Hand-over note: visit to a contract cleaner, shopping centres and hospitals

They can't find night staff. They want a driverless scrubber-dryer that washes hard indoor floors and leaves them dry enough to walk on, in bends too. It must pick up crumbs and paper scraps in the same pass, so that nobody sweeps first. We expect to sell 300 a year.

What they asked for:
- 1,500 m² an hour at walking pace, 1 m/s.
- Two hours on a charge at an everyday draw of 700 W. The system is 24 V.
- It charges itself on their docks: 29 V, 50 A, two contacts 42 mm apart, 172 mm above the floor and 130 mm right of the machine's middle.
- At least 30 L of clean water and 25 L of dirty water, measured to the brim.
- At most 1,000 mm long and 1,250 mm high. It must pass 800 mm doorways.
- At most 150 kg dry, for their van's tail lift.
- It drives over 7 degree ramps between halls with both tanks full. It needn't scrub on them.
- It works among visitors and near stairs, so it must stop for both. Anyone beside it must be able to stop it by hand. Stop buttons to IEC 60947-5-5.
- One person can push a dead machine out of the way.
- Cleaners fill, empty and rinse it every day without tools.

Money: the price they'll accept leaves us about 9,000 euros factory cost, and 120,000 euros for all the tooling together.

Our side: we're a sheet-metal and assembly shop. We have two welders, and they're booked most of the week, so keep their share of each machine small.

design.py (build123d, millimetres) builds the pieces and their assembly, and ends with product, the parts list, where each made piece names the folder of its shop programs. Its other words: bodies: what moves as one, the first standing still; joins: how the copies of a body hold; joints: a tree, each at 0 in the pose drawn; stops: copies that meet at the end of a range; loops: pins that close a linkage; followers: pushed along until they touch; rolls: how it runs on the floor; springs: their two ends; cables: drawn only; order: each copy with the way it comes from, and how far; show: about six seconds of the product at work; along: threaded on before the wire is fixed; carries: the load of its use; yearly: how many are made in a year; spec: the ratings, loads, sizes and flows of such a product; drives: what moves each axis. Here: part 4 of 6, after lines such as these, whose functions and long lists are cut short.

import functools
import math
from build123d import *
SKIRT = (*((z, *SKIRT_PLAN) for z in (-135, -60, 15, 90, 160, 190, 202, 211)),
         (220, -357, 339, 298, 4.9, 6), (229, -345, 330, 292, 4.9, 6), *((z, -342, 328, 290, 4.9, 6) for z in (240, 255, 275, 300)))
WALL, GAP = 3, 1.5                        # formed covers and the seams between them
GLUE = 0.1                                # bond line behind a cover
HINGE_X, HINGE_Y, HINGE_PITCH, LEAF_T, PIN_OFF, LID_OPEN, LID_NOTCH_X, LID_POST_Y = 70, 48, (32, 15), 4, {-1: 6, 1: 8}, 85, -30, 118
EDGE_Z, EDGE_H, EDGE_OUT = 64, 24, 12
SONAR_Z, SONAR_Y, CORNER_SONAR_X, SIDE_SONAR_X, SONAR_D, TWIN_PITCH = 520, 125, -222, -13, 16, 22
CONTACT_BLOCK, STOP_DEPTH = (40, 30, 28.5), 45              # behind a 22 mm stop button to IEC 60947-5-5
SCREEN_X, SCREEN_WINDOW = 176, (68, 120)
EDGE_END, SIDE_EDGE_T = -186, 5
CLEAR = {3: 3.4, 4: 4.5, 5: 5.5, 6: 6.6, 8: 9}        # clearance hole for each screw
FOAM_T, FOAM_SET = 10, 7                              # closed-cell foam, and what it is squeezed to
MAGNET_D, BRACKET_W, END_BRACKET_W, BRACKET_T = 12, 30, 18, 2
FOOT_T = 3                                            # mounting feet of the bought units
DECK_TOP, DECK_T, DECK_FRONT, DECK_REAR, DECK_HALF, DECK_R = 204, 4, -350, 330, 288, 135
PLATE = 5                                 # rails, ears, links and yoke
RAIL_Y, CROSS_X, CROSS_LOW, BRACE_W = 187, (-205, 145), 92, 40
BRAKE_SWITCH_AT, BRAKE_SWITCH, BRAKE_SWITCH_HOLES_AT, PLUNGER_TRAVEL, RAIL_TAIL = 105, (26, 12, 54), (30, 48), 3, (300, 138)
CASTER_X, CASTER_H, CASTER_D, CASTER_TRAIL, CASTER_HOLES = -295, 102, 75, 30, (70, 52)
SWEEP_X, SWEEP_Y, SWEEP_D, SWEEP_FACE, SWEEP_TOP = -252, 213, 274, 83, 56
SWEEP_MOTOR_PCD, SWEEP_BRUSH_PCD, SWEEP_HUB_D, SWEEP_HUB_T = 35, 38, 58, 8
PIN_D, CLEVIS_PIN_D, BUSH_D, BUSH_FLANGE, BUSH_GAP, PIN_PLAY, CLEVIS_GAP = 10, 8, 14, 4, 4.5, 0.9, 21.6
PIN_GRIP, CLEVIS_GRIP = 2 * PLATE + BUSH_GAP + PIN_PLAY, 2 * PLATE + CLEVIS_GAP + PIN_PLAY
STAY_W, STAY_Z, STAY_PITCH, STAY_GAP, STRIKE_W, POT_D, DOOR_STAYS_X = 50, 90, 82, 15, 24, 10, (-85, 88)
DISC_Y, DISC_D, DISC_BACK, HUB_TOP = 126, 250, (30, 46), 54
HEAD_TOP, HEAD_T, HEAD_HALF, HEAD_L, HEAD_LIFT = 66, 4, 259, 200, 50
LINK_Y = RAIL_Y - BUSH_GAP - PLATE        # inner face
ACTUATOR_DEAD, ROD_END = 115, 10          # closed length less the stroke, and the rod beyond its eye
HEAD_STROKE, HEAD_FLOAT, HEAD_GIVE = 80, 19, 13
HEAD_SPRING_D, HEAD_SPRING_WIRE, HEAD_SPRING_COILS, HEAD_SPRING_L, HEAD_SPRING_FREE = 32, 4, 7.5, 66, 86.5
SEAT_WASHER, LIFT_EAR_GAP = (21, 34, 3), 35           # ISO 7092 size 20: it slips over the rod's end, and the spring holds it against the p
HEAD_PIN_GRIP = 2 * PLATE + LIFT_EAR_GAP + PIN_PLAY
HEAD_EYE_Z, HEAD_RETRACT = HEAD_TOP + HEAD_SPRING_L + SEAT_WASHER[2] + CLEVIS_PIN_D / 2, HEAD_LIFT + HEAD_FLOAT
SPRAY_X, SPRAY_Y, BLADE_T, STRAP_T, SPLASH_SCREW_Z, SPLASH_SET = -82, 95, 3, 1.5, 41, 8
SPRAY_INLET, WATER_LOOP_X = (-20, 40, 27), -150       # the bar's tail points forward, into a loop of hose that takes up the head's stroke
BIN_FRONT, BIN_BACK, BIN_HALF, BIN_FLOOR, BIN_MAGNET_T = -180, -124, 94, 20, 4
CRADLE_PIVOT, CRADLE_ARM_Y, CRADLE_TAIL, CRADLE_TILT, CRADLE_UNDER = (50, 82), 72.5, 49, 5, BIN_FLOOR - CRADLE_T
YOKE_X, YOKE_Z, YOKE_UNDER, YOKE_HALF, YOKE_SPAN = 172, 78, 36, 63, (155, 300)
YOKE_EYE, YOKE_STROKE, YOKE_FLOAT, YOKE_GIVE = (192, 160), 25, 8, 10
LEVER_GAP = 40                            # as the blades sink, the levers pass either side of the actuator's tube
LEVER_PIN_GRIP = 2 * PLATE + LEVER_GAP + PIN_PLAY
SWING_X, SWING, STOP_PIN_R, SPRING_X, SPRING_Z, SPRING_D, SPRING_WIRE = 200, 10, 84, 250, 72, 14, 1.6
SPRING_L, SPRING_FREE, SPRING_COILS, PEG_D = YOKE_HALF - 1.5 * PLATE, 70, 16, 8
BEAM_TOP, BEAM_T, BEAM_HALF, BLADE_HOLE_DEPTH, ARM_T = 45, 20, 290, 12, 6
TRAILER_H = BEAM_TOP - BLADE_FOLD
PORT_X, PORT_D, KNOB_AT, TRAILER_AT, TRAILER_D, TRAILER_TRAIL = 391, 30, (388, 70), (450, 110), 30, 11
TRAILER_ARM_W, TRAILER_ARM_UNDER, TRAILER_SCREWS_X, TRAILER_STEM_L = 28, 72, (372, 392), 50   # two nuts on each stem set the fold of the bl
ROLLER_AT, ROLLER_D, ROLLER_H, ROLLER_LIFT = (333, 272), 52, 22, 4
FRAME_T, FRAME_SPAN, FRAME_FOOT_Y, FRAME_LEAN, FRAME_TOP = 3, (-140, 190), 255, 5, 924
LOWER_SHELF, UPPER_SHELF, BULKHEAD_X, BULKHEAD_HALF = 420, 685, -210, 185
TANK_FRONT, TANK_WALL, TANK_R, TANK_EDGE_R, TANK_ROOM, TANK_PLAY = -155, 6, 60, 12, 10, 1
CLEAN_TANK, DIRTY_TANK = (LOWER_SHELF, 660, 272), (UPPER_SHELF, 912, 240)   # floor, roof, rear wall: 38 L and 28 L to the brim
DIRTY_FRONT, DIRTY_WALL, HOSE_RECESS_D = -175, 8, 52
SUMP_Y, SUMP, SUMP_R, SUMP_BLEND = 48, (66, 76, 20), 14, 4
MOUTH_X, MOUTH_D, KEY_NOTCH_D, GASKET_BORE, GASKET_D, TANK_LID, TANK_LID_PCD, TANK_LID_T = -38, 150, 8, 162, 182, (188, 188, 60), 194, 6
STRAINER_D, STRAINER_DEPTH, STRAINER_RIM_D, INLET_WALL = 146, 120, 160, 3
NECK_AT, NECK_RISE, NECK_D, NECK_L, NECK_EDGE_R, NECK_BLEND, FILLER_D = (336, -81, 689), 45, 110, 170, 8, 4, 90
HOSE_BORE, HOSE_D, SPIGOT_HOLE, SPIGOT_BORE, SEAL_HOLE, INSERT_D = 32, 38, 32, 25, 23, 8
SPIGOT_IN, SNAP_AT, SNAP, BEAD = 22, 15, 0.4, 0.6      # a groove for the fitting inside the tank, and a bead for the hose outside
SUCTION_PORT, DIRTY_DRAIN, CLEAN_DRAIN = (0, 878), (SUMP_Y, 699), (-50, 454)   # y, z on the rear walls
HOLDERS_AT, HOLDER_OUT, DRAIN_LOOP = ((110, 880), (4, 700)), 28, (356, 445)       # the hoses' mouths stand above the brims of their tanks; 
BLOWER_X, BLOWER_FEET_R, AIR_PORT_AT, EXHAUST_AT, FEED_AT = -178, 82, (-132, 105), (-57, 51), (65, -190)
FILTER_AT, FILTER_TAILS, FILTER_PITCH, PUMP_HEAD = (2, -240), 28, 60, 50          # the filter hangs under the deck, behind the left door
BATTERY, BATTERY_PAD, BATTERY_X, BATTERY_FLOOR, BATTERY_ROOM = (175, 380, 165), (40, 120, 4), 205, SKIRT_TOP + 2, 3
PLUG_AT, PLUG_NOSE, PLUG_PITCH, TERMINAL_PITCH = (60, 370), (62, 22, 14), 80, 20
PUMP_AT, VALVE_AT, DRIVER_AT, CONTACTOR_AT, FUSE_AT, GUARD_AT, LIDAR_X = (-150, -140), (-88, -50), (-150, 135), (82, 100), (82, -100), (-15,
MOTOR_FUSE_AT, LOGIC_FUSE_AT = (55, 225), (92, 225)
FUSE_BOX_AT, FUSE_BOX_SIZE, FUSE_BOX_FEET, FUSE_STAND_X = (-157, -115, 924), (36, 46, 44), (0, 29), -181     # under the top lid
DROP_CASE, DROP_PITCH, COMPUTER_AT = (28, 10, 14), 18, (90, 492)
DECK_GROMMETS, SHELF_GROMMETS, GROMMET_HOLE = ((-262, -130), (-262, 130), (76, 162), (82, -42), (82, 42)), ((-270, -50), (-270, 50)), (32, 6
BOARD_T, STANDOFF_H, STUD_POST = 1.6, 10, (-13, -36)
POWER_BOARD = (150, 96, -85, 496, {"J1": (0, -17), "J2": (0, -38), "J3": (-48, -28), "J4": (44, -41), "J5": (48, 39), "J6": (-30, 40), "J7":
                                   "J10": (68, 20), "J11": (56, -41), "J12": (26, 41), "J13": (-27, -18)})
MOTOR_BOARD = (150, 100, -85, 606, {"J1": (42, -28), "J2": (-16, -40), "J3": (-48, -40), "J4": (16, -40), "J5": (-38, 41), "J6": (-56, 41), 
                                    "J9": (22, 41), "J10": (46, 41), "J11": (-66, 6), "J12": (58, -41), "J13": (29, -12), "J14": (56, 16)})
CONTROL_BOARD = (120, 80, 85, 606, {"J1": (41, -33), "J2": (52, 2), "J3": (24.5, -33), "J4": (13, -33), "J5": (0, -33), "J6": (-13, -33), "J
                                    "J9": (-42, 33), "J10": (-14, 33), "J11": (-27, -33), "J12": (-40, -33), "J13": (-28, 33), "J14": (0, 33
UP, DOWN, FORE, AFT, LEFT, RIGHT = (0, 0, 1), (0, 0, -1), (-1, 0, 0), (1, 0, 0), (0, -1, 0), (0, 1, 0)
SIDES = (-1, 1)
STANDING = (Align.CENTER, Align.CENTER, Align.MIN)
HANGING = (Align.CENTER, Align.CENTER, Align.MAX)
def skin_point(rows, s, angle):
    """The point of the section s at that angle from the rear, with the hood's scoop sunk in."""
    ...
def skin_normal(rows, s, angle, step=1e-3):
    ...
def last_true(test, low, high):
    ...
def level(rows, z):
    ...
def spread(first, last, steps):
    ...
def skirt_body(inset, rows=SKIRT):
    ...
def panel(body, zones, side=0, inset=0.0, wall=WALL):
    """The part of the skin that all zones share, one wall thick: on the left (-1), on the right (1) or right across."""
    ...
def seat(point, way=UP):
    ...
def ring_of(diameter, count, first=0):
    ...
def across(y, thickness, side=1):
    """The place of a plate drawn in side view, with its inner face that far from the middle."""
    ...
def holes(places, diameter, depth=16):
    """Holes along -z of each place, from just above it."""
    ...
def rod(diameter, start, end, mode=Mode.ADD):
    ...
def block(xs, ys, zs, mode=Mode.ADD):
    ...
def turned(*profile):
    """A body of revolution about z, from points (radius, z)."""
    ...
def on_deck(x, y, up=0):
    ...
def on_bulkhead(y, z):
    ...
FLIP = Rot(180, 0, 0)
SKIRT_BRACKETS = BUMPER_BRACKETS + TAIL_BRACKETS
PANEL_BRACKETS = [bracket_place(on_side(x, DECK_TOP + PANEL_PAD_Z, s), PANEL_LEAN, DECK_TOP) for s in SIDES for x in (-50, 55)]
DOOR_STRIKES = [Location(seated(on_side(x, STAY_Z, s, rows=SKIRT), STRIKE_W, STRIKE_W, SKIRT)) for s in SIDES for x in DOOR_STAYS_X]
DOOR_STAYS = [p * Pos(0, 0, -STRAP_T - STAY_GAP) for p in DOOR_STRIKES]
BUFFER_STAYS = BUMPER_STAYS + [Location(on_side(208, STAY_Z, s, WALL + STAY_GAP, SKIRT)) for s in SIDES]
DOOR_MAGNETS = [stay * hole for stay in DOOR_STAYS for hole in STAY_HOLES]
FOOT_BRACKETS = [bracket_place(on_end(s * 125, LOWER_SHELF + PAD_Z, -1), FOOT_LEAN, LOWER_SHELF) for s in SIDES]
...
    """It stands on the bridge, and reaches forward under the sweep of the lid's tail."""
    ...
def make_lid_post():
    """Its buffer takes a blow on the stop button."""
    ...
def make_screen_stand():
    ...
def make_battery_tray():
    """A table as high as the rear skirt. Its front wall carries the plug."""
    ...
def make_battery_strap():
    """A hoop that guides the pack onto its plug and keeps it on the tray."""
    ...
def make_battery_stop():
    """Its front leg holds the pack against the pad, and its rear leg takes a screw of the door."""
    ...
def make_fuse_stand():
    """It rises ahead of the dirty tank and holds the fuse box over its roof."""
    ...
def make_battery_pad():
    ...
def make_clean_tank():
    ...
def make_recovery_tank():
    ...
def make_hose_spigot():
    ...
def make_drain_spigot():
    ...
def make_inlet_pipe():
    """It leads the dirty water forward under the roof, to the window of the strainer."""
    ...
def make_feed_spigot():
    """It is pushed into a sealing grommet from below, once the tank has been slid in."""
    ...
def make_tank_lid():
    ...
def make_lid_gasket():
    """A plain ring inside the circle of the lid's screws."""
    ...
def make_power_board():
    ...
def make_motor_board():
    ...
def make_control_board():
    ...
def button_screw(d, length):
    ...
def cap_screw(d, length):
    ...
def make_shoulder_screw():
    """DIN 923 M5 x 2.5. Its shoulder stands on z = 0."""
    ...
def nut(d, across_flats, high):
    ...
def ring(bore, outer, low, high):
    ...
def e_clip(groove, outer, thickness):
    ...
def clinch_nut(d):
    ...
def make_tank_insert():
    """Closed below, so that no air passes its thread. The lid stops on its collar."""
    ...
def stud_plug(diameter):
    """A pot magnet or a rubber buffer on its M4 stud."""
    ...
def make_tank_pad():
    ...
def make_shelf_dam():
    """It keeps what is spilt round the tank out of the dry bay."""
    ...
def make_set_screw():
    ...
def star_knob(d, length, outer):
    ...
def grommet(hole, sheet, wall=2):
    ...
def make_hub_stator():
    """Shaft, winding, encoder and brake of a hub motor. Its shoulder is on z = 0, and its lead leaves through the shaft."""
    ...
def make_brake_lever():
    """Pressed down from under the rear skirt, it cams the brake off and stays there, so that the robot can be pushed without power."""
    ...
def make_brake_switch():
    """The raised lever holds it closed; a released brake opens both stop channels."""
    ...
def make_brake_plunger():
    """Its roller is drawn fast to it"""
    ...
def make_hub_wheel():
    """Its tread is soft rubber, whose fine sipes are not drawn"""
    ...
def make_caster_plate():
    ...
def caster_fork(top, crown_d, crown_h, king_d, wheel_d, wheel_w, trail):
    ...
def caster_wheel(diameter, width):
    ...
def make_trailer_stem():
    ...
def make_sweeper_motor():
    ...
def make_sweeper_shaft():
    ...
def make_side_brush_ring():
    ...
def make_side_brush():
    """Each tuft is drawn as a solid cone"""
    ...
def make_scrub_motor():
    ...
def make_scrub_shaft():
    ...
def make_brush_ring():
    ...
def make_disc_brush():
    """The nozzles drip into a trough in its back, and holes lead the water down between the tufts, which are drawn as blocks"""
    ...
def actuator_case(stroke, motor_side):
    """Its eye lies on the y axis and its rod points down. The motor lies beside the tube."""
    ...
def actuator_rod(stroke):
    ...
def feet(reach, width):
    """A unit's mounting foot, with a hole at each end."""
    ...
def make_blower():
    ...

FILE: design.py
def make_rubber_mount():
    with BuildPart() as part:
        turned((0, -6), (2.5, -6), (2.5, 0), (8, 0), (8, 15), (2.5, 15), (2.5, 8), (0, 8))
    return part.part


def make_pump():
    with BuildPart() as part:
        feet(UNIT_FEET["pump"][1], 60)
        rod(46, (-60, 0, 25), (PUMP_HEAD - 18, 0, 25))
        block((PUMP_HEAD - 18, PUMP_HEAD + 18), (-27, 27), (2, 54))
        for s in SIDES:
            rod(9, (PUMP_HEAD, s * 18, 54), (PUMP_HEAD, s * 18, 70))
    return part.part


def make_valve():
    with BuildPart() as part:
        feet(UNIT_FEET["valve"][1], 26)
        Box(26, 28, 52, align=STANDING)
        rod(9, (0, 0, -16), (0, 0, 70))
    return part.part


def make_water_filter():
    """Its cock shuts the tank off while the bowl is unscrewed. With the bowl off and the cock open, the last of the tank runs out."""
    with BuildPart() as part:
        with BuildSketch():
            RectangleRounded(FILTER_PITCH + 12, 38, 8)
        extrude(amount=-22)
        turned((0, -22), (19, -22), (19, -30), (17, -30), (16, -66), (12, -70), (0, -70))
        for port in FILTER_PORTS:
            rod(9, (port.position.X, 0, 0), port.position)
        rod(8, (FILTER_TAILS / 2, 0, -13), (FILTER_TAILS / 2, -24, -13))
        block((FILTER_TAILS / 2 - 11, FILTER_TAILS / 2 + 11), (-32, -23), (-16, -10))
        holes(FILTER_HOLES, 4, DECK_T + 8)
    return part.part


def make_filler_cap():
    """It is pushed in until its bead catches under the rim. Its vent lets air in as the pump draws."""
    r = FILLER_D / 2
    with BuildPart() as part:
        turned((0, 0), (r - 4, 0), (r - 4, -TANK_WALL - 5), (r - 1, -TANK_WALL - 5), (r + BEAD, -TANK_WALL - 1), (r, -TANK_WALL), (r, 0), (r + 4, 0), (r + 4, 2), (r + 1, 5), (0, 5))
        block((-24, 12), (-4, 4), (5, 17))
        holes([Pos(-32, 0, 5)], 2)
    return part.part


def make_spray_bar():
    with BuildPart() as part:
        block((-6, 6), (-SPRAY_Y - 8, SPRAY_Y + 8), (0, 12))
        block((-6, 6), (34, 46), (12, 34))
        rod(9, (0, *SPRAY_INLET[1:]), SPRAY_INLET)
        for s in SIDES:
            rod(8, (0, s * SPRAY_Y, 0), (0, s * SPRAY_Y, -12))
            block((6, 22), (s * 52, s * 68), (0, FOOT_T))
        holes([Pos(-SPRAY_X, 0, -HEAD_TOP) * p for p in SPRAY_SCREWS], CLEAR[4])
    return part.part


def hose(corners, radius, cap=0):
    """A hose on a spigot at the origin, through corner points (x, z) or (x, y, z). A screw cap is drawn as part of it"""
    points = [Vector(p[0], 0, p[1]) if len(p) == 2 else Vector(p) for p in ((0, 3), *corners)]
    with BuildPart() as part:
        with BuildLine():
            reached = points[0]
            for before, corner, after in zip(points, points[1:], points[2:]):
                way_in, way_out = (corner - before).normalized(), (after - corner).normalized()
                reach = radius * math.tan(math.radians(way_in.get_angle(way_out) / 2))
                Line(reached, corner - way_in * reach)
                reached = corner + way_out * reach
                TangentArc(corner - way_in * reach, reached, tangent=way_in)
            Line(reached, points[-1])
        with BuildSketch(Plane.XY.offset(3)):
            Circle(HOSE_D / 2)
            Circle(HOSE_BORE / 2 - 0.02, mode=Mode.SUBTRACT)
        sweep()
        if cap:
            rod(cap, points[-1] - way_out * 8, points[-1] + way_out * 14)
    return part.part


def stowed_hose(port, holder, *loop):
    """A drain hose, from its spigot up into its holder."""
    places = [*map(Pos, loop), *(holder * Pos(0, up, HOLDER_OUT) for up in (-60, 40))]
    return hose([(0, 62), *(tuple((port.inverse() * p).position) for p in places)], 29, 44)


def make_drain_hose():
    """0.8 m long: it reaches a floor drain behind the squeegee."""
    return stowed_hose(REAR_TAILS[1], HOLDERS[0], *[(DRAIN_LOOP[0], y, DRAIN_LOOP[1]) for y in (SUMP_Y, HOLDERS_AT[0][0])])


def make_clean_drain_hose():
    return stowed_hose(REAR_TAILS[2], HOLDERS[1])


def make_hose_holder():
    with BuildPart() as part:
        block((-8, 8), (-7, 7), (0, 12))
        rod(HOSE_D + 5, (0, -7, HOLDER_OUT), (0, 7, HOLDER_OUT))
        rod(HOSE_D, (0, -7, HOLDER_OUT), (0, 7, HOLDER_OUT), Mode.SUBTRACT)
        block((BEAD - HOSE_D / 2, HOSE_D / 2 - BEAD), (-7, 7), (HOLDER_OUT, HOLDER_OUT + HOSE_D), Mode.SUBTRACT)
        holes([FLIP], 4, 7)
    return part.part


def make_hose_coupler():
    """Its tail goes into the elbow, and the stretch hose screws into its cuff."""
    r, cuff = HOSE_BORE / 2, HOSE_D / 2
    with BuildPart() as part:
        turned((13, -3), (cuff, -3), (cuff, -30), (cuff + 3, -30), (cuff + 3, 0), (r, 0), (r, 19), (r + BEAD, 20.5), (r + BEAD, 22), (r - BEAD, 25), (13, 25))
    return part.part


def make_float_cage():
    """Its slit socket snaps onto the air spigot; if the full switch is passed, the ball floats up and shuts that. The ball is drawn fast to the cage"""
    r, groove = SPIGOT_HOLE / 2, SNAP_AT - DIRTY_WALL - 2
    with BuildPart() as part:
        turned((r, 0), (r + 2, 0), (r + 2, 14), (26, 14), (26, 90), (0, 90), (0, 87), (23, 87), (23, 16), (r, 16),
               (r, groove + 1.8), (r - SNAP, groove + 0.8), (r - SNAP, groove - 0.8), (r, groove - 1.8))
        with Locations(*ring_of(SPIGOT_HOLE, 6)):
            Box(8, 2, 12, align=STANDING, mode=Mode.SUBTRACT)
        with Locations(*[Pos(0, 0, 50) * p for p in ring_of(50, 8)]):
            Box(12, 9, 60, mode=Mode.SUBTRACT)
        with Locations((0, 0, 67.5)):
            Sphere(20)
    return part.part


def make_demister():
    """A sleeve of mesh that stops spray and foam. It is closed on the side of the inlet, and its pores are drawn as slits"""
    with BuildPart() as part:
        add(ring(51.96, 62, 12, 88))
        with Locations(*[Rot(0, 0, angle) * Pos(28, 0, 51) for angle in range(70, 291, 10)]):
            Box(10, 2.5, 64, mode=Mode.SUBTRACT)
    return part.part


def make_strainer():
    """A basket of 1.9 L that hangs in the tank's mouth and lifts out by its handle. Its rib turns its window to the inlet pipe. Its mesh is drawn as slits"""
    r, low, inlet = STRAINER_D / 2, -STRAINER_DEPTH, SUCTION_PORT[1] - DIRTY_TANK[1]
    with BuildPart() as part:
        turned((0, low), (r, low), (r, 0), (STRAINER_RIM_D / 2, 0), (STRAINER_RIM_D / 2, 4), (r - 2, 4), (r - 2, low + 2), (0, low + 2))
        block((-5, 5), (1 - r, r - 1), (-4, 4))
        rod(KEY_NOTCH_D - 2, (-MOUTH_D / 2, 0, -14), (-MOUTH_D / 2, 0, 0))
        rod(SPIGOT_HOLE + 2, (0, 0, inlet), (r + 1, 0, inlet), Mode.SUBTRACT)
        with Locations(*[Rot(0, 0, angle) * Pos(r - 1, 0, low / 2 - 4) for angle in range(30, 331, 10)]):
            Box(6, 3, STRAINER_DEPTH - 24, mode=Mode.SUBTRACT)
        with Locations(*[Pos(0, 0, low) * p for p in ring_of(r, 12)]):
            Box(44, 3, 6, mode=Mode.SUBTRACT)
    return part.part


def make_level_switch():
    with BuildPart() as part:
        turned((0, -60), (6.5, -60), (6.5, -14), (8, -11), (8, 2), (12, 2), (12, 12), (0, 12))
    return part.part


def switch_seal(wall):
    """The stem of a switch or spigot squeezes it by 15% and locks its inner lip."""
    r = SEAL_HOLE / 2
    with BuildPart() as part:
        turned((7.4, 2), (r + 3, 2), (r + 3, 0), (r, 0), (r, -wall), (r + 1.5, -wall), (r, -wall - 3), (7.4, -wall - 3))
    return part.part


# ==== Bought electrics and sensors
def make_battery():
    with BuildPart() as part:
        Box(*BATTERY, align=STANDING)
        fillet(part.edges(), 5)
        with BuildSketch(Pos(FOAM_SET - BATTERY_X, 0, -BATTERY_FLOOR) * BATTERY_PLUG):
            RectangleRounded(PLUG_NOSE[0] + 0.6, PLUG_NOSE[1] + 0.6, 5.3)
        extrude(amount=PLUG_NOSE[2] + 2, mode=Mode.SUBTRACT)
    return part.part


def make_battery_plug():
    """Its tapered nose finds the pack's socket. Its three leads stay on it."""
    with BuildPart() as part:
        with BuildSketch(Plane.XY.offset(-2 * FRAME_T)):
            RectangleRounded(*PLUG_NOSE[:2], 5)
        extrude(amount=2 * FRAME_T + FOAM_SET + PLUG_NOSE[2])
        chamfer(part.edges().group_by(Axis.Z)[-1], 4)
        add(sensor_case((PLUG_PITCH + 14, 30, FOAM_SET - 1), 4, PLUG_PITCH))
    return part.part


def make_fuse_box():
    """Its cover, which unclips, is drawn fast to it"""
    with BuildPart() as part:
        feet(FUSE_BOX_FEET, 20)
        with BuildSketch():
            RectangleRounded(*FUSE_BOX_SIZE[:2], 4)
        extrude(amount=FUSE_BOX_SIZE[2])
    return part.part


def finned_case(reach, size, fins):
    with BuildPart() as part:
        feet(reach, size[1])
        Box(*size, align=STANDING)
        with Locations((0, 0, size[2])):
            with GridLocations(1, size[1] / (fins + 1), 1, fins):
                Box(size[0], size[1] / (fins + 1) / 2, 10, mode=Mode.SUBTRACT)
    return part.part


def make_contactor():
    with BuildPart() as part:
        feet(UNIT_FEET["contactor"][1], 24)
        Cylinder(20, 50, align=STANDING)
        for s in SIDES:
            rod(8, (0, s * 11, 50), (0, s * 11, 60))
    return part.part


def fuse_holder():
    with BuildPart() as part:
        feet(UNIT_FEET["fuse"][1], 24)
        Box(24, 48, 22, align=STANDING)
        for s in SIDES:
            rod(8, (0, s * 15, 22), (0, s * 15, 30))
    return part.part


def make_charge_guard():
    with BuildPart() as part:
        feet(UNIT_FEET["guard"][1], 30)
        Box(76, 40, 30, align=STANDING)
    return part.part


def make_lidar():
    with BuildPart() as part:
        feet(UNIT_FEET["lidar"][1], 30)
        with BuildSketch():
            RectangleRounded(76, 76, 14)
        extrude(amount=18)
        turned((0, 18), (35, 18), (35, 36), (32, 39), (0, 39))
    return part.part


def sensor_case(size, d, pitch):
    """A camera or screen with two tapped holes in its back."""
    with BuildPart() as part:
        with BuildSketch():
            RectangleRounded(*size[:2], min(6, size[1] / 4))
        extrude(amount=size[2])
        holes([Pos(s * pitch / 2, 0) * FLIP for s in SIDES], d, 8)
    return part.part


def make_twin_sonar():
    with BuildPart() as part:
        Box(*TWIN_CASE, align=HANGING)
        with Locations(*TWIN_EYES):
            Cylinder(SONAR_D / 2, WALL + 2.7, align=STANDING)
    return part.part


def make_stop_button():
    with BuildPart() as part:
        turned((0, -24), (10.2, -24), (11, -22), (11, -21), (11 - SNAP, -20), (11 - SNAP, -18), (11, -17), (11, 0), (15, 0), (15, 2.5), (10, 3), (10, 8), (20, 8.5), (20, 13),
               (14, 16), (0, 17))
    return part.part


def make_contact_block():
    """It snaps onto the button's barrel, behind the nut"""
    with BuildPart() as part:
        with Locations((0, 0, -STOP_DEPTH)):
            Box(*CONTACT_BLOCK[:2], STOP_DEPTH - 24, align=STANDING)
        mouth = CONTACT_BLOCK[2] - STOP_DEPTH
        turned((11.05, -24), (13, -24), (13, mouth), (11.05, mouth), (11.05, -17.2), (11.05 - SNAP, -18.2), (11.05 - SNAP, -19.8), (11.05, -20.8))
    return part.part


def make_start_button():
    with BuildPart() as part:
        turned((0, -32), (11, -32), (11, 0), (28, 0), (27, 3), (22, 3), (21, 4.5), (0, 5))
    return part.part


def make_status_lamp():
    with BuildPart() as part:
        turned((0, -20), (6, -20), (6, 0), (8, 0), (7, 1.5), (0, 2))
    return part.part


def make_isolator():
    with BuildPart() as part:
        turned((0, -45), (11, -45), (11, 0), (20, 0), (20, 8), (0, 8))
        block((-18, 18), (-4, 4), (8, 22))
    return part.part


def make_charging_contacts():
    with BuildPart() as part:
        add(sensor_case((90, 34, 12), 4, 72))
        rod(20, (0, 0, 0), (0, 0, -12))
        for s in SIDES:
            block((s * 8, s * 34), (-11, 11), (12, 14))
    return part.part


def make_light_strip():
    with BuildPart() as part:
        add(panel(skirt_body, [strip_window(GLUE)]))
    return part.part


def make_safety_edge():
    s = level(SKIRT, EDGE_Z)
    first = last_true(lambda a: skin_point(SKIRT, s, a).X > EDGE_END, 0, math.pi)
    angles = spread(first, 2 * math.pi - first, 48) + [2 * math.pi - first]
    with BuildPart() as part:
        with BuildSketch(Plane.XY.offset(EDGE_Z)):
            with BuildLine():
                back, face = [Spline(*[tuple(skin_point(SKIRT, s, a) + skin_normal(SKIRT, s, a) * out)[:2] for a in angles]) for out in (GLUE, EDGE_OUT)]
                Line(back @ 0, face @ 0)
                Line(back @ 1, face @ 1)
            make_face()
        extrude(amount=EDGE_H / 2, both=True)
        fillet(part.edges().sort_by(SortBy.LENGTH)[-2:], EDGE_OUT - 3)
    return part.part


def hinge_leaf(side, knuckles):
    """One half of a torque hinge; its pin lies along x, above the seat"""
    z = PIN_OFF[side]
    with BuildPart() as part:
        block((-24, 24), (side * 6.5, side * 23), (0, LEAF_T))
        for start, end in knuckles:
            rod(11, (start, 0, z), (end, 0, z))
            block((start, end), (0, side * 9), (0, z))
        rod(5 if side < 0 else 5.02, (-24, 0, z), (24, 0, z), Mode.ADD if side < 0 else Mode.SUBTRACT)
        holes(LEAF_HOLES[side], CLEAR[4])
    return part.part


if __name__ == "__main__":
    def copies(piece, places, shift=Location()):
        return [place * shift * piece for place in places]

    def each(outer, inner):
        return [a * b for a in outer for b in inner]

    def pair(y):
        return [across(y, PLATE, s) for s in SIDES]

    assembly = Compound(children=[
        make_chassis_deck(),  # Chassis deck
        *copies(make_rail(), pair(RAIL_Y)),  # Rail
        *copies(make_cross_member(), [Pos(x, 0, 0) for x in CROSS_X]),  # Cross member
        make_caster_bridge(),  # Caster bridge
        make_caster_brace(),  # Caster brace
        *copies(make_actuator_mast(), pair(CLEVIS_GAP / 2)),  # Actuator mast
        *copies(make_yoke_ear(), pair(YOKE_HALF + BUSH_GAP)),  # Yoke ear
        *copies(make_anchor_ear(), pair(CLEVIS_GAP / 2)),  # Anchor ear
        *copies(make_skirt_stay(), DOOR_STAYS + BUFFER_STAYS),  # Skirt stay
        *copies(stud_plug(POT_D), DOOR_MAGNETS),  # Door magnet
        *copies(stud_plug(STAY_GAP), BUFFER_STAYS + LID_BUFFERS),  # Buffer
        *[place * clinch_nut(4) for _, place in CLINCH_NUTS[4]],  # Clinch nut M4
        *[place * clinch_nut(5) for _, place in CLINCH_NUTS[5]],  # Clinch nut M5
        *[place * clinch_nut(6) for _, place in CLINCH_NUTS[6]],  # Clinch nut M6
        *copies(make_hub_stator(), WHEELS),  # Hub motor stator
        *copies(make_hub_wheel(), WHEELS),  # Drive wheel
        *copies(make_brake_lever(), BRAKE_LEVERS),  # Brake lever
        *copies(make_brake_switch(), BRAKE_SWITCHES),  # Brake switch
        *copies(make_brake_plunger(), BRAKE_SWITCHES),  # Brake plunger
        *copies(button_screw(4, 16), BRAKE_SWITCH_SCREWS),  # Brake switch screw
        *copies(ring(17, 30, 0, 3), WHEELS, Pos(0, 0, -PLATE) * FLIP),  # Axle washer
        *copies(nut(16, 24, 19.6), WHEELS, Pos(0, 0, -PLATE - 3) * FLIP),  # Axle nut
        CASTER * make_caster_plate(),  # Caster plate
        CASTER * caster_fork(CASTER_H - 3, 56, 14, 16, CASTER_D, 28, CASTER_TRAIL),  # Caster fork
        seat((CASTER_X + CASTER_TRAIL, 0, CASTER_D / 2), RIGHT) * caster_wheel(CASTER_D, 28),  # Caster wheel
        *copies(button_screw(8, 20), CASTER_BOLTS),  # Caster bolt
        *copies(nut(8, 13, 9.2), CASTER_BOLTS, Pos(0, 0, -3 - PLATE) * FLIP),  # Caster nut

        *copies(make_sweeper_bracket(), SWEEPERS),  # Sweeper bracket
        *copies(make_sweeper_motor(), SWEEPERS),  # Sweeper motor
        *copies(make_sweeper_shaft(), SWEEPERS),  # Sweeper shaft
        *copies(make_sweeper_hub(), SWEEPERS, Pos(0, 0, SWEEP_TOP)),  # Sweeper hub
        *copies(make_set_screw(), SWEEPERS, seat((11, 0, SWEEP_TOP + 14), AFT)),  # Set screw
        *copies(make_side_brush(), SWEEPERS),  # Side brush
        *copies(button_screw(3, 8), each(SWEEPERS, SWEEP_MOTOR_HOLES)),  # Sweeper motor screw
        *copies(make_side_brush_ring(), SWEEPERS),  # Side brush ring
        *copies(ring(0, PEG_D, 0, 24), each(SWEEPERS, SWEEP_PINS), FLIP),  # Sweeper pin
        *copies(ring(0, MAGNET_D, 0, SWEEP_HUB_T), each(SWEEPERS, SWEEP_MAGNETS), FLIP),  # Sweeper magnet
        *copies(button_screw(5, 10), each(SWEEPERS, SWEEP_BRACKET_HOLES)),  # Sweeper bracket screw
        make_tray_cradle(),  # Tray cradle
        make_tray_lip(),  # Tray lip
        *copies(make_cradle_arm(), pair(CRADLE_ARM_Y)),  # Cradle arm
        *copies(make_cradle_ear(), pair(CRADLE_ARM_Y - BUSH_GAP - PLATE)),  # Cradle ear
        *copies(make_tray_glide(), GLIDES),  # Tray glide
        *copies(ring(0, MAGNET_D, 0, BIN_MAGNET_T), BIN_MAGNETS),  # Tray magnet
        make_debris_tray(),  # Debris tray

        make_head_deck(),  # Head deck
        *copies(make_link_ear(), pair(LINK_Y - BUSH_GAP - PLATE)),  # Link ear
        *copies(make_lift_ear(), pair(LIFT_EAR_GAP / 2)),  # Lift ear
        make_spring_guide(),  # Spring guide
        Pos(0, 0, HEAD_TOP) * make_head_spring(),  # Head spring
        Pos(0, 0, HEAD_TOP + HEAD_SPRING_L) * ring(*SEAT_WASHER[:2], 0, SEAT_WASHER[2]),  # Seat washer
        *copies(make_head_link(), LINKS),  # Head link
        *copies(make_bush(), BUSHES),  # Bush
        *copies(make_pivot_pin(), PINS),  # Pivot pin
        *copies(e_clip(8, 16, 1), PINS, Pos(0, 0, -PIN_GRIP - 1.05)),  # Pivot clip
        *copies(make_clevis_pin(), CLEVIS_PINS),  # Clevis pin
        *copies(e_clip(6, 12, 0.7), CLEVIS_PINS, Pos(0, 0, -CLEVIS_GRIP - 0.75)),  # Clevis clip
        HEAD_PIN * make_head_pin(),  # Head pin
        HEAD_PIN * Pos(0, 0, -HEAD_PIN_GRIP - 0.75) * e_clip(6, 12, 0.7),  # Head clip
        HEAD_ACTUATOR * actuator_case(HEAD_STROKE, 180),  # Head actuator
        Pos(0, 0, HEAD_EYE_Z) * actuator_rod(HEAD_STROKE),  # Head actuator rod
        *copies(make_scrub_motor(), DISCS),  # Scrub motor
        *copies(make_scrub_shaft(), DISCS),  # Scrub shaft
        *copies(button_screw(6, 16), each(DISCS, SCRUB_MOTOR_HOLES)),  # Scrub motor screw
        *copies(make_disc_hub(), DISCS, Pos(0, 0, DISC_BACK[0])),  # Disc hub
        *copies(ring(6.4, 24, 0, 2), DISCS, Pos(0, 0, DISC_BACK[0]) * FLIP),  # Shaft end washer
        *copies(button_screw(6, 16), DISCS, Pos(0, 0, DISC_BACK[0] - 2) * FLIP),  # Shaft end screw
        *copies(make_disc_brush(), DISCS),  # Disc brush
        *copies(make_brush_ring(), DISCS),  # Brush ring
        *copies(ring(0, PEG_D, 0, 24), each(DISCS, DISC_PINS), FLIP),  # Drive pin
        *copies(ring(0, MAGNET_D, 0, HUB_TOP - DISC_BACK[1]), each(DISCS, DISC_MAGNETS), FLIP),  # Disc magnet
        *copies(make_splash_blade(), SPLASH_SIDES),  # Splash blade
        *copies(make_splash_strap(), SPLASH_SIDES),  # Splash strap
        *copies(button_screw(4, 10), each(SPLASH_SIDES, SPLASH_HOLES)),  # Splash screw
        Pos(SPRAY_X, 0, HEAD_TOP) * make_spray_bar(),  # Spray bar
        *copies(button_screw(4, 8), SPRAY_SCREWS),  # Spray bar screw

        make_lift_yoke(),  # Lift yoke
        *copies(make_lift_lever(), pair(LEVER_GAP / 2)),  # Lift lever
        LEVER_PIN * make_lever_pin(),  # Lever pin
        LEVER_PIN * Pos(0, 0, -LEVER_PIN_GRIP - 0.75) * e_clip(6, 12, 0.7),  # Lever clip
        YOKE_ACTUATOR * actuator_case(YOKE_STROKE, 90),  # Squeegee actuator
        YOKE_ACTUATOR * Pos(0, 0, -ACTUATOR_DEAD - YOKE_STROKE) * actuator_rod(YOKE_STROKE),  # Squeegee actuator rod

        make_trailing_arm(),  # Trailing arm
        make_spring_fin(),  # Spring fin
        *copies(ring(0, PEG_D, 0, 24), SPRING_PEGS + [seat((SPRING_X, 12, SPRING_Z), RIGHT)], FLIP),  # Spring peg
        *copies(make_centring_spring(), SPRING_PEGS, Pos(0, 0, -PLATE) * FLIP),  # Centring spring
        make_squeegee_beam(),  # Squeegee beam
        make_rear_blade(),  # Rear blade
        make_front_blade(),  # Front blade
        make_rear_strap(),  # Rear strap
        make_front_strap(),  # Front strap
        *copies(make_end_seal(), [across(BEAM_HALF, BLADE_T, s) for s in SIDES]),  # End seal
        *copies(button_screw(4, 10), SEAL_SCREWS),  # End seal screw
        *copies(button_screw(5, 12), REAR_BLADE_SCREWS + FRONT_BLADE_SCREWS),  # Blade screw
        Pos(PORT_X, 0, BEAM_TOP) * make_suction_stub(),  # Suction stub
        *copies(star_knob(8, 20, 36), KNOBS),  # Star knob
        *copies(make_roller_sleeve(), ROLLERS),  # Roller sleeve
        *copies(make_end_roller(), ROLLERS, Pos(0, 0, ROLLER_LIFT + 0.1)),  # End roller
        *copies(ring(6.4, 18, 0, 1.6), ROLLERS, Pos(0, 0, ROLLER_LIFT + ROLLER_H + 0.3)),  # Roller washer
        *copies(cap_screw(6, 40), ROLLERS, Pos(0, 0, ROLLER_LIFT + ROLLER_H + 1.9)),  # Roller screw
        *copies(make_trailer_stem(), TRAILERS),  # Trailer stem
        *copies(caster_fork(TRAILER_H - 3, 26, 6, 8, TRAILER_D, 13, TRAILER_TRAIL), TRAILERS),  # Trailer fork
        *copies(caster_wheel(TRAILER_D, 13), TRAILERS, seat((TRAILER_TRAIL, 0, TRAILER_D / 2), RIGHT)),  # Trailer wheel
        *copies(make_trailer_arm(), TRAILER_ARMS),  # Trailer arm
        *copies(button_screw(6, 16), each(TRAILER_ARMS, TRAILER_SCREWS)),  # Trailer arm screw
        *copies(nut(8, 13, 6.8), TRAILER_ARMS, Pos(TRAILER_AT[0], 0, TRAILER_ARM_UNDER) * FLIP),  # Height nut
        *copies(nut(8, 13, 9.2), TRAILER_ARMS, Pos(TRAILER_AT[0], 0, TRAILER_ARM_UNDER + HEAD_T)),  # Trailer nut

        *copies(make_side_frame(), FRAME_SIDES),  # Side frame
        *copies(button_screw(6, 12), each(FRAME_SIDES, FRAME_FEET)),  # Frame foot screw
        *copies(button_screw(6, 10), each(FRAME_SIDES, FRAME_HOLES)),  # Shelf screw
        *copies(make_tank_pad(), each(FRAME_SIDES, TANK_PADS)),  # Tank pad
        make_lower_shelf(),  # Lower shelf
        make_upper_shelf(),  # Upper shelf
        make_bulkhead(),  # Bulkhead
        *copies(button_screw(5, 8), BULKHEAD_SCREWS),  # Bulkhead screw
        make_camera_mast(),  # Camera mast
        *copies(button_screw(5, 10), MAST_SCREWS),  # Mast screw
        make_handle_bridge(),  # Handle bridge
        *copies(button_screw(6, 12), BRIDGE_SCREWS),  # Bridge screw
        RAMP * make_handle(),  # Handle
        *copies(make_hinge_post(), HINGES),  # Hinge post
        *copies(make_lid_post(), [Pos(0, s * LID_POST_Y) for s in SIDES]),  # Lid post
        make_screen_stand(),  # Screen stand
        *copies(button_screw(4, 10), STAND_SCREWS),  # Stand screw
        *copies(button_screw(4, 8), SCREEN_SCREWS),  # Screen screw
        *copies(grommet(GROMMET_HOLE[0], DECK_T), [on_deck(*at) for at in DECK_GROMMETS]),  # Deck grommet
        *copies(grommet(GROMMET_HOLE[1], FRAME_T), [Pos(*at, LOWER_SHELF) for at in SHELF_GROMMETS]),  # Shelf grommet
        *copies(grommet(GROMMET_HOLE[0], FRAME_T), UPPER_GROMMETS),  # Upper grommet
        *copies(grommet(GROMMET_HOLE[2], PLATE), each([Pos(CROSS_X[1], 0)], CROSS_GROMMETS)),  # Cross grommet
        *copies(grommet(HOSE_D + 10, FRAME_T, 5), HOSE_GROMMETS),  # Hose grommet
        DAM * make_shelf_dam(),  # Shelf dam

        make_clean_tank(),  # Clean tank
        make_recovery_tank(),  # Recovery tank
        *copies(make_tank_stop(), TANK_STOPS),  # Tank stop
        *copies(button_screw(5, 8), STOP_SCREWS),  # Tank stop screw
        AIR_PORT * make_hose_spigot(),  # Hose spigot
        *copies(make_drain_spigot(), REAR_PORTS[1:]),  # Drain spigot
        REAR_PORTS[0] * make_inlet_pipe(),  # Inlet pipe
        FEED_PORT * switch_seal(TANK_WALL),  # Feed seal
        FEED_PORT * make_feed_spigot(),  # Feed spigot
        MOUTH * Pos(0, 0, FOAM_SET) * make_lid_gasket(),  # Lid gasket
        MOUTH * Pos(0, 0, FOAM_SET) * make_tank_lid(),  # Tank lid
        *copies(make_tank_insert(), TANK_INSERTS),  # Tank insert
        *copies(star_knob(5, 14, 20), TANK_INSERTS, Pos(0, 0, FOAM_SET + TANK_LID_T)),  # Lid thumb screw
        FLOAT_CAGE * make_float_cage(),  # Float cage
        FLOAT_CAGE * make_demister(),  # Demister
        MOUTH * make_strainer(),  # Strainer
        LEVEL_SWITCHES[0] * switch_seal(TANK_WALL),  # Switch seal
        LEVEL_SWITCHES[1] * switch_seal(DIRTY_WALL),  # Full switch seal
        *copies(make_level_switch(), LEVEL_SWITCHES),  # Level switch
        REAR_TAILS[0] * hose([(0, SUCTION_ELBOW[0]), SUCTION_ELBOW[::-1]], 40),  # Suction elbow
        COUPLER * make_hose_coupler(),  # Hose coupler
        REAR_TAILS[1] * make_drain_hose(),  # Drain hose
        REAR_TAILS[2] * make_clean_drain_hose(),  # Clean drain hose
        *copies(make_hose_holder(), HOLDERS),  # Hose holder
        *copies(button_screw(4, 8), HOLDER_SCREWS),  # Holder screw
        FILLER * make_filler_cap(),  # Filler cap
        Location(COLLAR) * make_neck_collar(),  # Neck collar
        BLOWER_INLET * hose(AIR_HOSE, 39),  # Air hose
        BLOWER_OUTLET * hose([(0, EXHAUST[0]), EXHAUST[::-1]], 30),  # Exhaust hose
        *copies(ring(HOSE_D, HOSE_D + 2, 0, 12), HOSE_CLAMPS),  # Hose clip
        Pos(BLOWER_X, 0, 0) * make_blower(),  # Blower
        *copies(make_rubber_mount(), BLOWER_MOUNTS),  # Rubber mount
        *copies(button_screw(5, 8), BLOWER_MOUNTS, Pos(0, 0, 15 + FOOT_T)),  # Blower screw
        FILTER * make_water_filter(),  # Water filter
        *copies(button_screw(4, 10), each([FILTER], FILTER_HOLES)),  # Filter screw
        on_deck(*PUMP_AT) * make_pump(),  # Pump
        on_deck(*VALVE_AT) * make_valve(),  # Valve

        make_battery_tray(),  # Battery tray
        Pos(BATTERY_X, 0, BATTERY_FLOOR) * make_battery(),  # Battery
        make_battery_strap(),  # Battery strap
        BATTERY_CUSHION * FLIP * make_battery_pad(),  # Battery pad
        BATTERY_PLUG * make_battery_plug(),  # Battery plug
        *copies(button_screw(4, 8), PLUG_SCREWS),  # Plug screw
        *copies(make_battery_stop(), BATTERY_STOPS),  # Battery stop
        *copies(button_screw(5, 8), BATTERY_STOPS, BATTERY_STOP_FOOT),  # Battery stop screw
        make_fuse_stand(),  # Fuse stand
        *copies(button_screw(5, 10), FUSE_STAND_SCREWS),  # Fuse stand screw
        FUSE_BOX * make_fuse_box(),  # Fuse box
        *copies(button_screw(4, 10), FUSE_BOX_SCREWS),  # Fuse box screw
        *copies(button_screw(6, 12), BATTERY_SCREWS),  # Battery screw
        on_deck(*FUSE_AT) * fuse_holder(),  # Main fuse
        on_deck(*MOTOR_FUSE_AT) * fuse_holder(),  # Motor fuse
        on_deck(*LOGIC_FUSE_AT) * fuse_holder(),  # Logic fuse
        on_deck(*GUARD_AT) * make_charge_guard(),  # Charge guard
        on_deck(*CONTACTOR_AT) * make_contactor(),  # Contactor
        on_deck(*DRIVER_AT) * finned_case(UNIT_FEET["driver"][1], (128, 96, 32), 9),  # Wheel driver
        on_deck(LIDAR_X, 0) * make_lidar(),  # Lidar
        *copies(button_screw(4, 8), UNIT_SCREWS),  # Unit screw
        *copies(make_drop_bracket(), DROP_BRACKETS[:2]),  # Drop bracket
        *copies(make_rear_drop_bracket(), DROP_BRACKETS[2:]),  # Rear drop bracket
        *copies(sensor_case(DROP_CASE, 3, DROP_PITCH), DROP_SENSORS),  # Drop sensor
        *copies(button_screw(3, 8), each(DROP_SENSORS, DROP_HOLES)),  # Drop sensor screw
        *copies(button_screw(4, 8), DROP_SCREWS),  # Drop bracket screw
        on_bulkhead(*COMPUTER_AT) * finned_case((64, 0), (116, 100, 42), 11),  # Computer
        *copies(button_screw(4, 8), COMPUTER_SCREWS),  # Computer screw
        *copies(ring(3, 4.2, 0, STANDOFF_H), BOARD_POSTS, Pos(0, 0, -BRACKET_T)),  # Standoff
        on_bulkhead(*POWER_BOARD[2:4]) * BOARD_LIFT * make_power_board(),  # Power board
        on_bulkhead(*MOTOR_BOARD[2:4]) * BOARD_LIFT * make_motor_board(),  # Motor board
        on_bulkhead(*CONTROL_BOARD[2:4]) * BOARD_LIFT * make_control_board(),  # Control board
        *copies(button_screw(3, 6), BOARD_POSTS, BOARD_LIFT * Pos(0, 0, BOARD_T)),  # Board screw
        CAMERA * sensor_case((60, 28, 13), 3, 45),  # Camera
        DEPTH_CAMERA * sensor_case((90, 24, 24), 3, 45),  # Depth camera
        *copies(button_screw(3, 8), CAMERA_SCREWS),  # Camera screw
        SCREEN * Pos(0, 0, -14) * sensor_case((SCREEN_WINDOW[1] + 10, SCREEN_WINDOW[0] + 8, 14), 4, 50),  # Screen

        make_bumper(),  # Bumper
        make_light_strip(),  # Light strip
        make_safety_edge(),  # Safety edge
        make_side_skirt_left(),  # Side skirt left
        make_side_skirt_right(),  # Side skirt right
        make_side_edge_left(),  # Side edge left
        make_side_edge_right(),  # Side edge right
        *copies(make_door_strike(), DOOR_STRIKES),  # Door strike
        make_rear_skirt(),  # Rear skirt
        ISOLATOR * make_isolator(),  # Isolator
        CHARGER * make_charging_contacts(),  # Charging contacts
        *copies(button_screw(4, 10), CHARGER_SCREWS),  # Contact screw
        *copies(make_skirt_bracket(), SKIRT_BRACKETS),  # Skirt bracket
        *copies(button_screw(5, 8), SKIRT_SCREWS),  # Skirt screw
        *copies(make_panel_bracket(), PANEL_BRACKETS),  # Panel bracket
        *copies(button_screw(5, 8), PANEL_FOOT_SCREWS),  # Panel foot screw
        make_front_shell(),  # Front shell
        make_rear_shell(),  # Rear shell
        make_battery_door(),  # Battery door
        *copies(button_screw(4, 10), DOOR_SCREWS),  # Door screw
        make_hood(),  # Hood
        make_rear_cover(),  # Rear cover
        make_top_lid(),  # Top lid
        make_lid_seal(),  # Lid seal
        make_upper_panel_left(),  # Upper panel left
        make_upper_panel_right(),  # Upper panel right
        make_lower_panel_left(),  # Lower panel left
        make_lower_panel_right(),  # Lower panel right
        make_side_strip_left(),  # Side strip left
        make_side_strip_right(),  # Side strip right
        *copies(make_foot_bracket(), FOOT_BRACKETS),  # Foot bracket
        *copies(make_flank_bracket(), FLANK_BRACKETS),  # Flank bracket
        *copies(make_nose_bracket(), NOSE_BRACKETS),  # Nose bracket
        *copies(make_end_bracket(), REAR_BRACKETS),  # End bracket
        *copies(button_screw(5, 8), FLANK_SCREWS + REAR_BRACKET_SCREWS),  # Bracket screw
        *copies(make_shoulder_screw(), FOOT_STUDS + NOSE_STUDS),  # Shoulder screw
        *copies(nut(5, 8, 2.5), FOOT_STUDS, Pos(0, 0, -FRAME_T) * FLIP),  # Shoulder nut
        *copies(make_seam_lug(), LUGS),  # Seam lug
        *copies(ring(4, 5, -6, 0), LUG_INSERTS),  # Lug insert
        *copies(button_screw(4, 10), COVER_SCREWS),  # Cover screw
        *copies(button_screw(4, 8), REAR_SHELL_SCREWS),  # Rear shell screw
        CAMERA_PANE * make_camera_window(),  # Camera window
        DEPTH_PANE * make_depth_window(),  # Depth window
        *copies(make_sonar_bezel(), SONARS),  # Sonar bezel
        *copies(ring(0, SONAR_D - 0.15, -18, 10), SONARS),  # Sonar
        *copies(make_twin_bezel(), TWIN_SONARS),  # Twin bezel
        *copies(make_twin_sonar(), TWIN_CASES),  # Twin sonar
        START * make_start_button(),  # Start button
        *copies(make_stop_button(), STOP_BUTTONS),  # Stop button
        *copies(make_contact_block(), STOP_BUTTONS),  # Contact block
        *copies(ring(22, 28, 0, 6), BUTTON_NUTS),  # Button nut
        LAMP * make_status_lamp(),  # Status lamp
        make_lid_frame(),  # Lid frame
        *copies(hinge_leaf(-1, ((-24, -12.2), (12.2, 24))), HINGES, POST_SEAT),  # Hinge base
        *copies(hinge_leaf(1, ((-12, 12),)), HINGES, HINGE_SEAT),  # Hinge leaf
        *copies(button_screw(4, 8), HINGE_SCREWS),  # Hinge screw
    ])


# ==== The product
def one(name, *numbers):
    return [f"{name}-{n}" for n in numbers or (1,)]


def several(name, count, first=1):
    return one(name, *range(first, first + count))


def way_of(place):
    return [round(v, 5) for v in Plane(place).z_dir]


def put(names, way, travel=60):
    return {"put": names, "from": list(way), "travel": travel}


def brought(copies, travel):
    """Steps that bring each copy in along the z of its place; those that come the same way share a step."""
    ways = {}
    for copy, place in copies:
        ways.setdefault(tuple(way_of(place)), []).append(copy)
    return [put(names, way, travel) for way, names in ways.items()]


def fit(name, places, first=1, travel=25):
    return brought([(f"{name}-{n}", place) for n, place in enumerate(places, first)], travel)


def pin_in(kind, places, first, travel=40):
    """Pins, then their clips from the side."""
    return fit(kind + " pin", places, first, travel) + fit(kind + " clip", [p * Rot(0, -90, 0) for p in places], first, 12)


def lugs(first, last):
    """Seam lugs from the inside of a cover, then their inserts from the outside."""
    return fit("Seam lug", [p * FLIP for p in LUGS[first:last]], first + 1) + fit("Lug insert", LUG_INSERTS[first:last], first + 1)


def bonded(first, last):
    """Brackets onto the inside of a cover, where a jig holds them by their slots until the adhesive has set."""
    return [put([f"@{copy.lower()}" if nuts_of(copy) else copy], way_of(place * Rot(0, -90, 0)), 15) for copy, place in list(zip(BONDED, BONDED_PLACES))[first:last]]


def group(name, *steps):
    return {"group": name, "steps": list(steps)}


def start(name):
    return {"put": [name]}


def nuts_of(copy):
    return [(f"Clinch nut M{d}-{n}", place) for d, nuts in CLINCH_NUTS.items() for n, (owner, place) in enumerate(nuts, 1) if owner == copy]


def clinched(copy):
    """A sheet, then the nuts that are pressed into it."""
    return [start(copy), *brought(nuts_of(copy), 10)]


def made(material, finish, *names):
    return {name: {"folder": name.lower().replace(" ", "_"), "material": material, "finish": finish} for name in names}


def standard(size, *names):
    return {name: {"bought": size, "finish": "stainless steel", "material": "stainless steel 304"} for name in names}


def unit(name, grams, finish="black plastic", material="ABS", **more):
    return {"bought": name, "grams": grams, "finish": finish, "material": material, **more}


def thread(d, first, last, male=False, pitch=None):
    return {"male": male, "d": d, "pitch": pitch or {3: 0.5, 4: 0.7, 5: 0.8, 6: 1, 8: 1.25}[d], "from": list(first), "to": list(last)}


def tapped(d, places, skip, depth):
    return [thread(d, (p * Pos(0, 0, -skip)).position, (p * Pos(0, 0, -depth)).position) for p in places]


def axial(d, first, last, male=False, pitch=None):
    return [thread(d, (0, 0, first), (0, 0, last), male, pitch)]


def back_holes(d, pitch, depth=8):
    return tapped(d, [Pos(s * pitch / 2, 0) * FLIP for s in SIDES], 0, depth)


def hinge(name, on, moves, at, axis, **more):
    return {"name": name, "type": "hinge", "on": on, "moves": moves, "at": list(at), "axis": list(axis), **more}


def slide(*words, **more):
    """With "about", it is a round pin that can also turn in its slot."""
    return {**hinge(*words, **more), "type": "turn-slide" if "about" in more else "slide"}


def joined(how, firsts, seconds):
    """Joins each first copy to its second; a shorter list of seconds is shared out evenly."""
    return [[a, seconds[k * len(seconds) // len(firsts)], how] for k, a in enumerate(firsts)]

GREY, HOOD_GREY, WHITE, BLACK_COAT = "#868d98 plastic", "#7f838a plastic", "#ece7dc plastic", "black paint"
BONDED = several("Skirt bracket", 8) + several("Panel bracket", 4) + several("Foot bracket", 2) + several("Flank bracket", 4) + several("Nose bracket", 2)
BONDED_PLACES = SKIRT_BRACKETS + PANEL_BRACKETS + FOOT_BRACKETS + FLANK_BRACKETS + NOSE_BRACKETS
HOSE_ENDS = ["Suction elbow-1", "Drain hose-1", "Clean drain hose-1", "Air hose-1", "Air hose-1", "Exhaust hose-1", "Suction elbow-1"]
SLOTS_TAKEN_UP = {"head float.slide": HEAD_FLOAT, "squeegee float.slide": YOKE_FLOAT}
HANDS = ((1, "left", -1), (2, "right", 1))
HUB_MOTOR = "servo hub motor 6.5 inch with siped soft rubber tread, 24 V 200 W, 15 N m, with encoder, spring-applied brake and latching hand release"
SCRUB_MOTOR = "planetary gear motor 24 V 200 W, 18:1, 180 rpm, sealed output"
SWEEP_MOTOR = "planetary gear motor 24 V 30 W, 30:1, 120 rpm, sealed output"
DISC_BRUSH = "disc scrub brush 250 mm, PP tufts, with a steel ring in its back"
SIDE_BRUSH = "side brush 275 mm, nylon tufts on a PP hub, with a steel ring in its back"
HEAD_DRIVE = "linear actuator 24 V 30 W, 750 N, 80 mm, self-locking, with end switches and potentiometer"
YOKE_DRIVE = "linear actuator 24 V 20 W, 500 N, 25 mm, self-locking, with end switches"
LIMIT_SWITCH = "sealed limit switch with sprung roller plunger, 24 V 2 A, IP67"
BIG_CASTER, SMALL_CASTER, LID_HINGE = "swivel castor 75 mm, 100 kg", "swivel castor 30 mm with M8 x 50 stem", "stainless torque hinge 48 mm, 1.2 N m, with end stop"


def socket(board, name):
    return on_bulkhead(*board[2:4]) * BOARD_LIFT * Pos(*board[4][name], BOARD_T + 0.5)


def back_of(place, depth, aside=0):
    return place * Pos(aside, 0, -depth) * FLIP


def lead(d, first, last, *corners, finish="black rubber", body="chassis", carried=0):
    """A cable between two terminals, round corners of 3.2 d. Its last end moves with the body, and so do the corners that this carries."""
    points = [first.position, *map(Vector, corners), last.position]
    ways = [(b - a).normalized() for a, b in zip(points, points[1:])]
    stations = [(points[0], ways[0])]
    for corner, before, after in zip(points[1:], ways, ways[1:]):
        reach = 3.2 * d * math.tan(math.radians(before.get_angle(after) / 2))
        stations += [(corner - before * reach, before), (corner + after * reach, after)]
    stations.append((points[-1], ways[-1]))
    fixed = len(stations) - 1 - 2 * carried
    return {"d": d, "finish": finish, "through": [["chassis" if k < fixed else body, [round(v, 1) for v in point], [round(v, 3) for v in way]] for k, (point, way) in enumerate(stations)]}


# Terminals of the bought units
BATTERY_PLUS, BATTERY_MINUS, BATTERY_CHARGE = (back_of(BATTERY_PLUG, 2 * FRAME_T, k * TERMINAL_PITCH) for k in (-1, 0, 1))
FUSE_BOX_PORTS = [FUSE_BOX * seat((-FUSE_BOX_SIZE[0] / 2, y, 16), FORE) for y in (-12, 1, 12)]
FUSE_IN, FUSE_OUT = (on_deck(FUSE_AT[0], FUSE_AT[1] - s * 15, 30) for s in SIDES)
MOTOR_FUSE_IN, MOTOR_FUSE_OUT, LOGIC_FUSE_IN, LOGIC_FUSE_OUT = (on_deck(x, y + s * 15, 30) for x, y in (MOTOR_FUSE_AT, LOGIC_FUSE_AT) for s in SIDES)
CONTACTOR_IN, CONTACTOR_OUT = (on_deck(CONTACTOR_AT[0], CONTACTOR_AT[1] - s * 11, 60) for s in SIDES)
GUARD_OUT, GUARD_IN = (on_deck(GUARD_AT[0] + s * 22, GUARD_AT[1], 30) for s in SIDES)
DRIVER_PORTS = [on_deck(*DRIVER_AT) * seat((x, 48, 16), RIGHT) for x in (-45, -25, 25, 45, 0)]
COMPUTER_PORTS = [on_bulkhead(*COMPUTER_AT) * seat((s * 58, v, 25), (s, 0, 0)) for s in (1, -1) for v in (-32, 13, 38)]
COIL = on_deck(*CONTACTOR_AT) * seat((-20, 0, 36), FORE)
DROP_PORTS = [[sensor * seat((s * DROP_CASE[0] / 2, 0, DROP_CASE[2] / 2), (s, 0, 0)) for s in SIDES] for sensor in DROP_SENSORS]
BRAKE_PORTS = [switch * seat((BRAKE_SWITCH[0] / 2, 0, 46), AFT) for switch in BRAKE_SWITCHES]
PUMP_MOTOR, VALVE_COIL = (on_deck(*at) * seat((-reach, 0, 26), FORE) for at, reach in ((PUMP_AT, 60), (VALVE_AT, 13)))
PUMP_IN, PUMP_OUT = (on_deck(PUMP_AT[0] + PUMP_HEAD, PUMP_AT[1] + s * 18, 70) for s in SIDES)
RED, SIGNAL, WATER = "red rubber", "grey rubber", "#9fc4e0 plastic"

# Rail       Source                                          Volts  Amps (peak)  Loads
# battery    75 Ah pack, 80 A fuse, isolator                  24     55 (95)     contactor; logic rail
# charge     dock contacts, diode and 60 A fuse               29     50          the pack's charge port; off the dock the contacts are dead
# wheels     contactor, power board J1, 40 A fuse (J13), J3   24     21 (42)     wheel driver
# motors     contactor, 60 A fuse, motor board studs J1, J12  24     34 (50)     discs; the blower behind 15 A (J13), the small loads behind 10 A (J14)
# logic      7.5 A fuse at the contactor's live stud, J5      24      3          both converters; behind 1 A, the stop loops and the contactor's coil (J10)
# computer   power board U2, J7                               12      3          computer, and by its USB 5 V the lidar, both cameras and the screen
# control    power board U1, J8                               12      3          control board, sonars, lights; on that board 5 V 0.5 A and 3.3 V
#
# Device                           Driver or input
# hub motors, encoders, brakes     wheel driver, one hybrid cable each; CAN from control board J3; a lever on each motor frees its brake
# scrub motors, blower             motor board J2, J3 (with shunts) and J4: 120 A MOSFETs
# side brushes, pump, valve        motor board J5 to J8: 35 A MOSFETs behind a 10 A fuse; a jammed brush trips its own self-resetting fuse first
# head and squeegee actuators      motor board J9, J10: 3.6 A bridges, behind the same fuse; the head's potentiometer on control board J15
# stop buttons                     power board J6, J9, two channels: one drops the contactor, the other the wheel driver's STO input (J4); the brakes close
# brake release switches           power board J12, in series: a released brake opens both channels
# safety edge                      power board J11: its relay opens both channels. The controller can bridge the relay's coil for 4 s to back off;
#                                  the pressed edge holds the wheel driver's forward limit inputs open (J4), so the wheels can only reverse
# drop sensors                     control board J6, J11 (front) and J5 (rear)
# sonars                           control board J7, J8: two RS-485 chains of four, with a TVS array at each socket
# level switches, start, lights    control board J9, J13; J10; J12, J14
#
# The 40 A, 15 A and 10 A fuses sit in the fuse box under the top lid.
# On the control board the lights and drop sensors have JST PH plugs; the other leads, but for the ribbon, have JST XH.
# The 8 mm cables are single cores of 16 mm2; each of the others is one sheath round all of its cores.
# Plugs, crimp lugs, the boots over the studs and the ties that bind the looms are not drawn
CABLES = [
    # Battery, fuse, isolator and contactor
    lead(8, BATTERY_PLUS, FUSE_IN, (72, 40, 370), (66, -85, 370), (66, -85, 275), finish=RED),
    lead(8, FUSE_OUT, back_of(ISOLATOR, 45, -5),
         (80, -115, 285), (80, -50, 285), (80, -50, 165), (80, -135, 165), (160, -135, 165), (160, -135, 110), (215, -135, 110), (215, -135, 170), finish=RED),
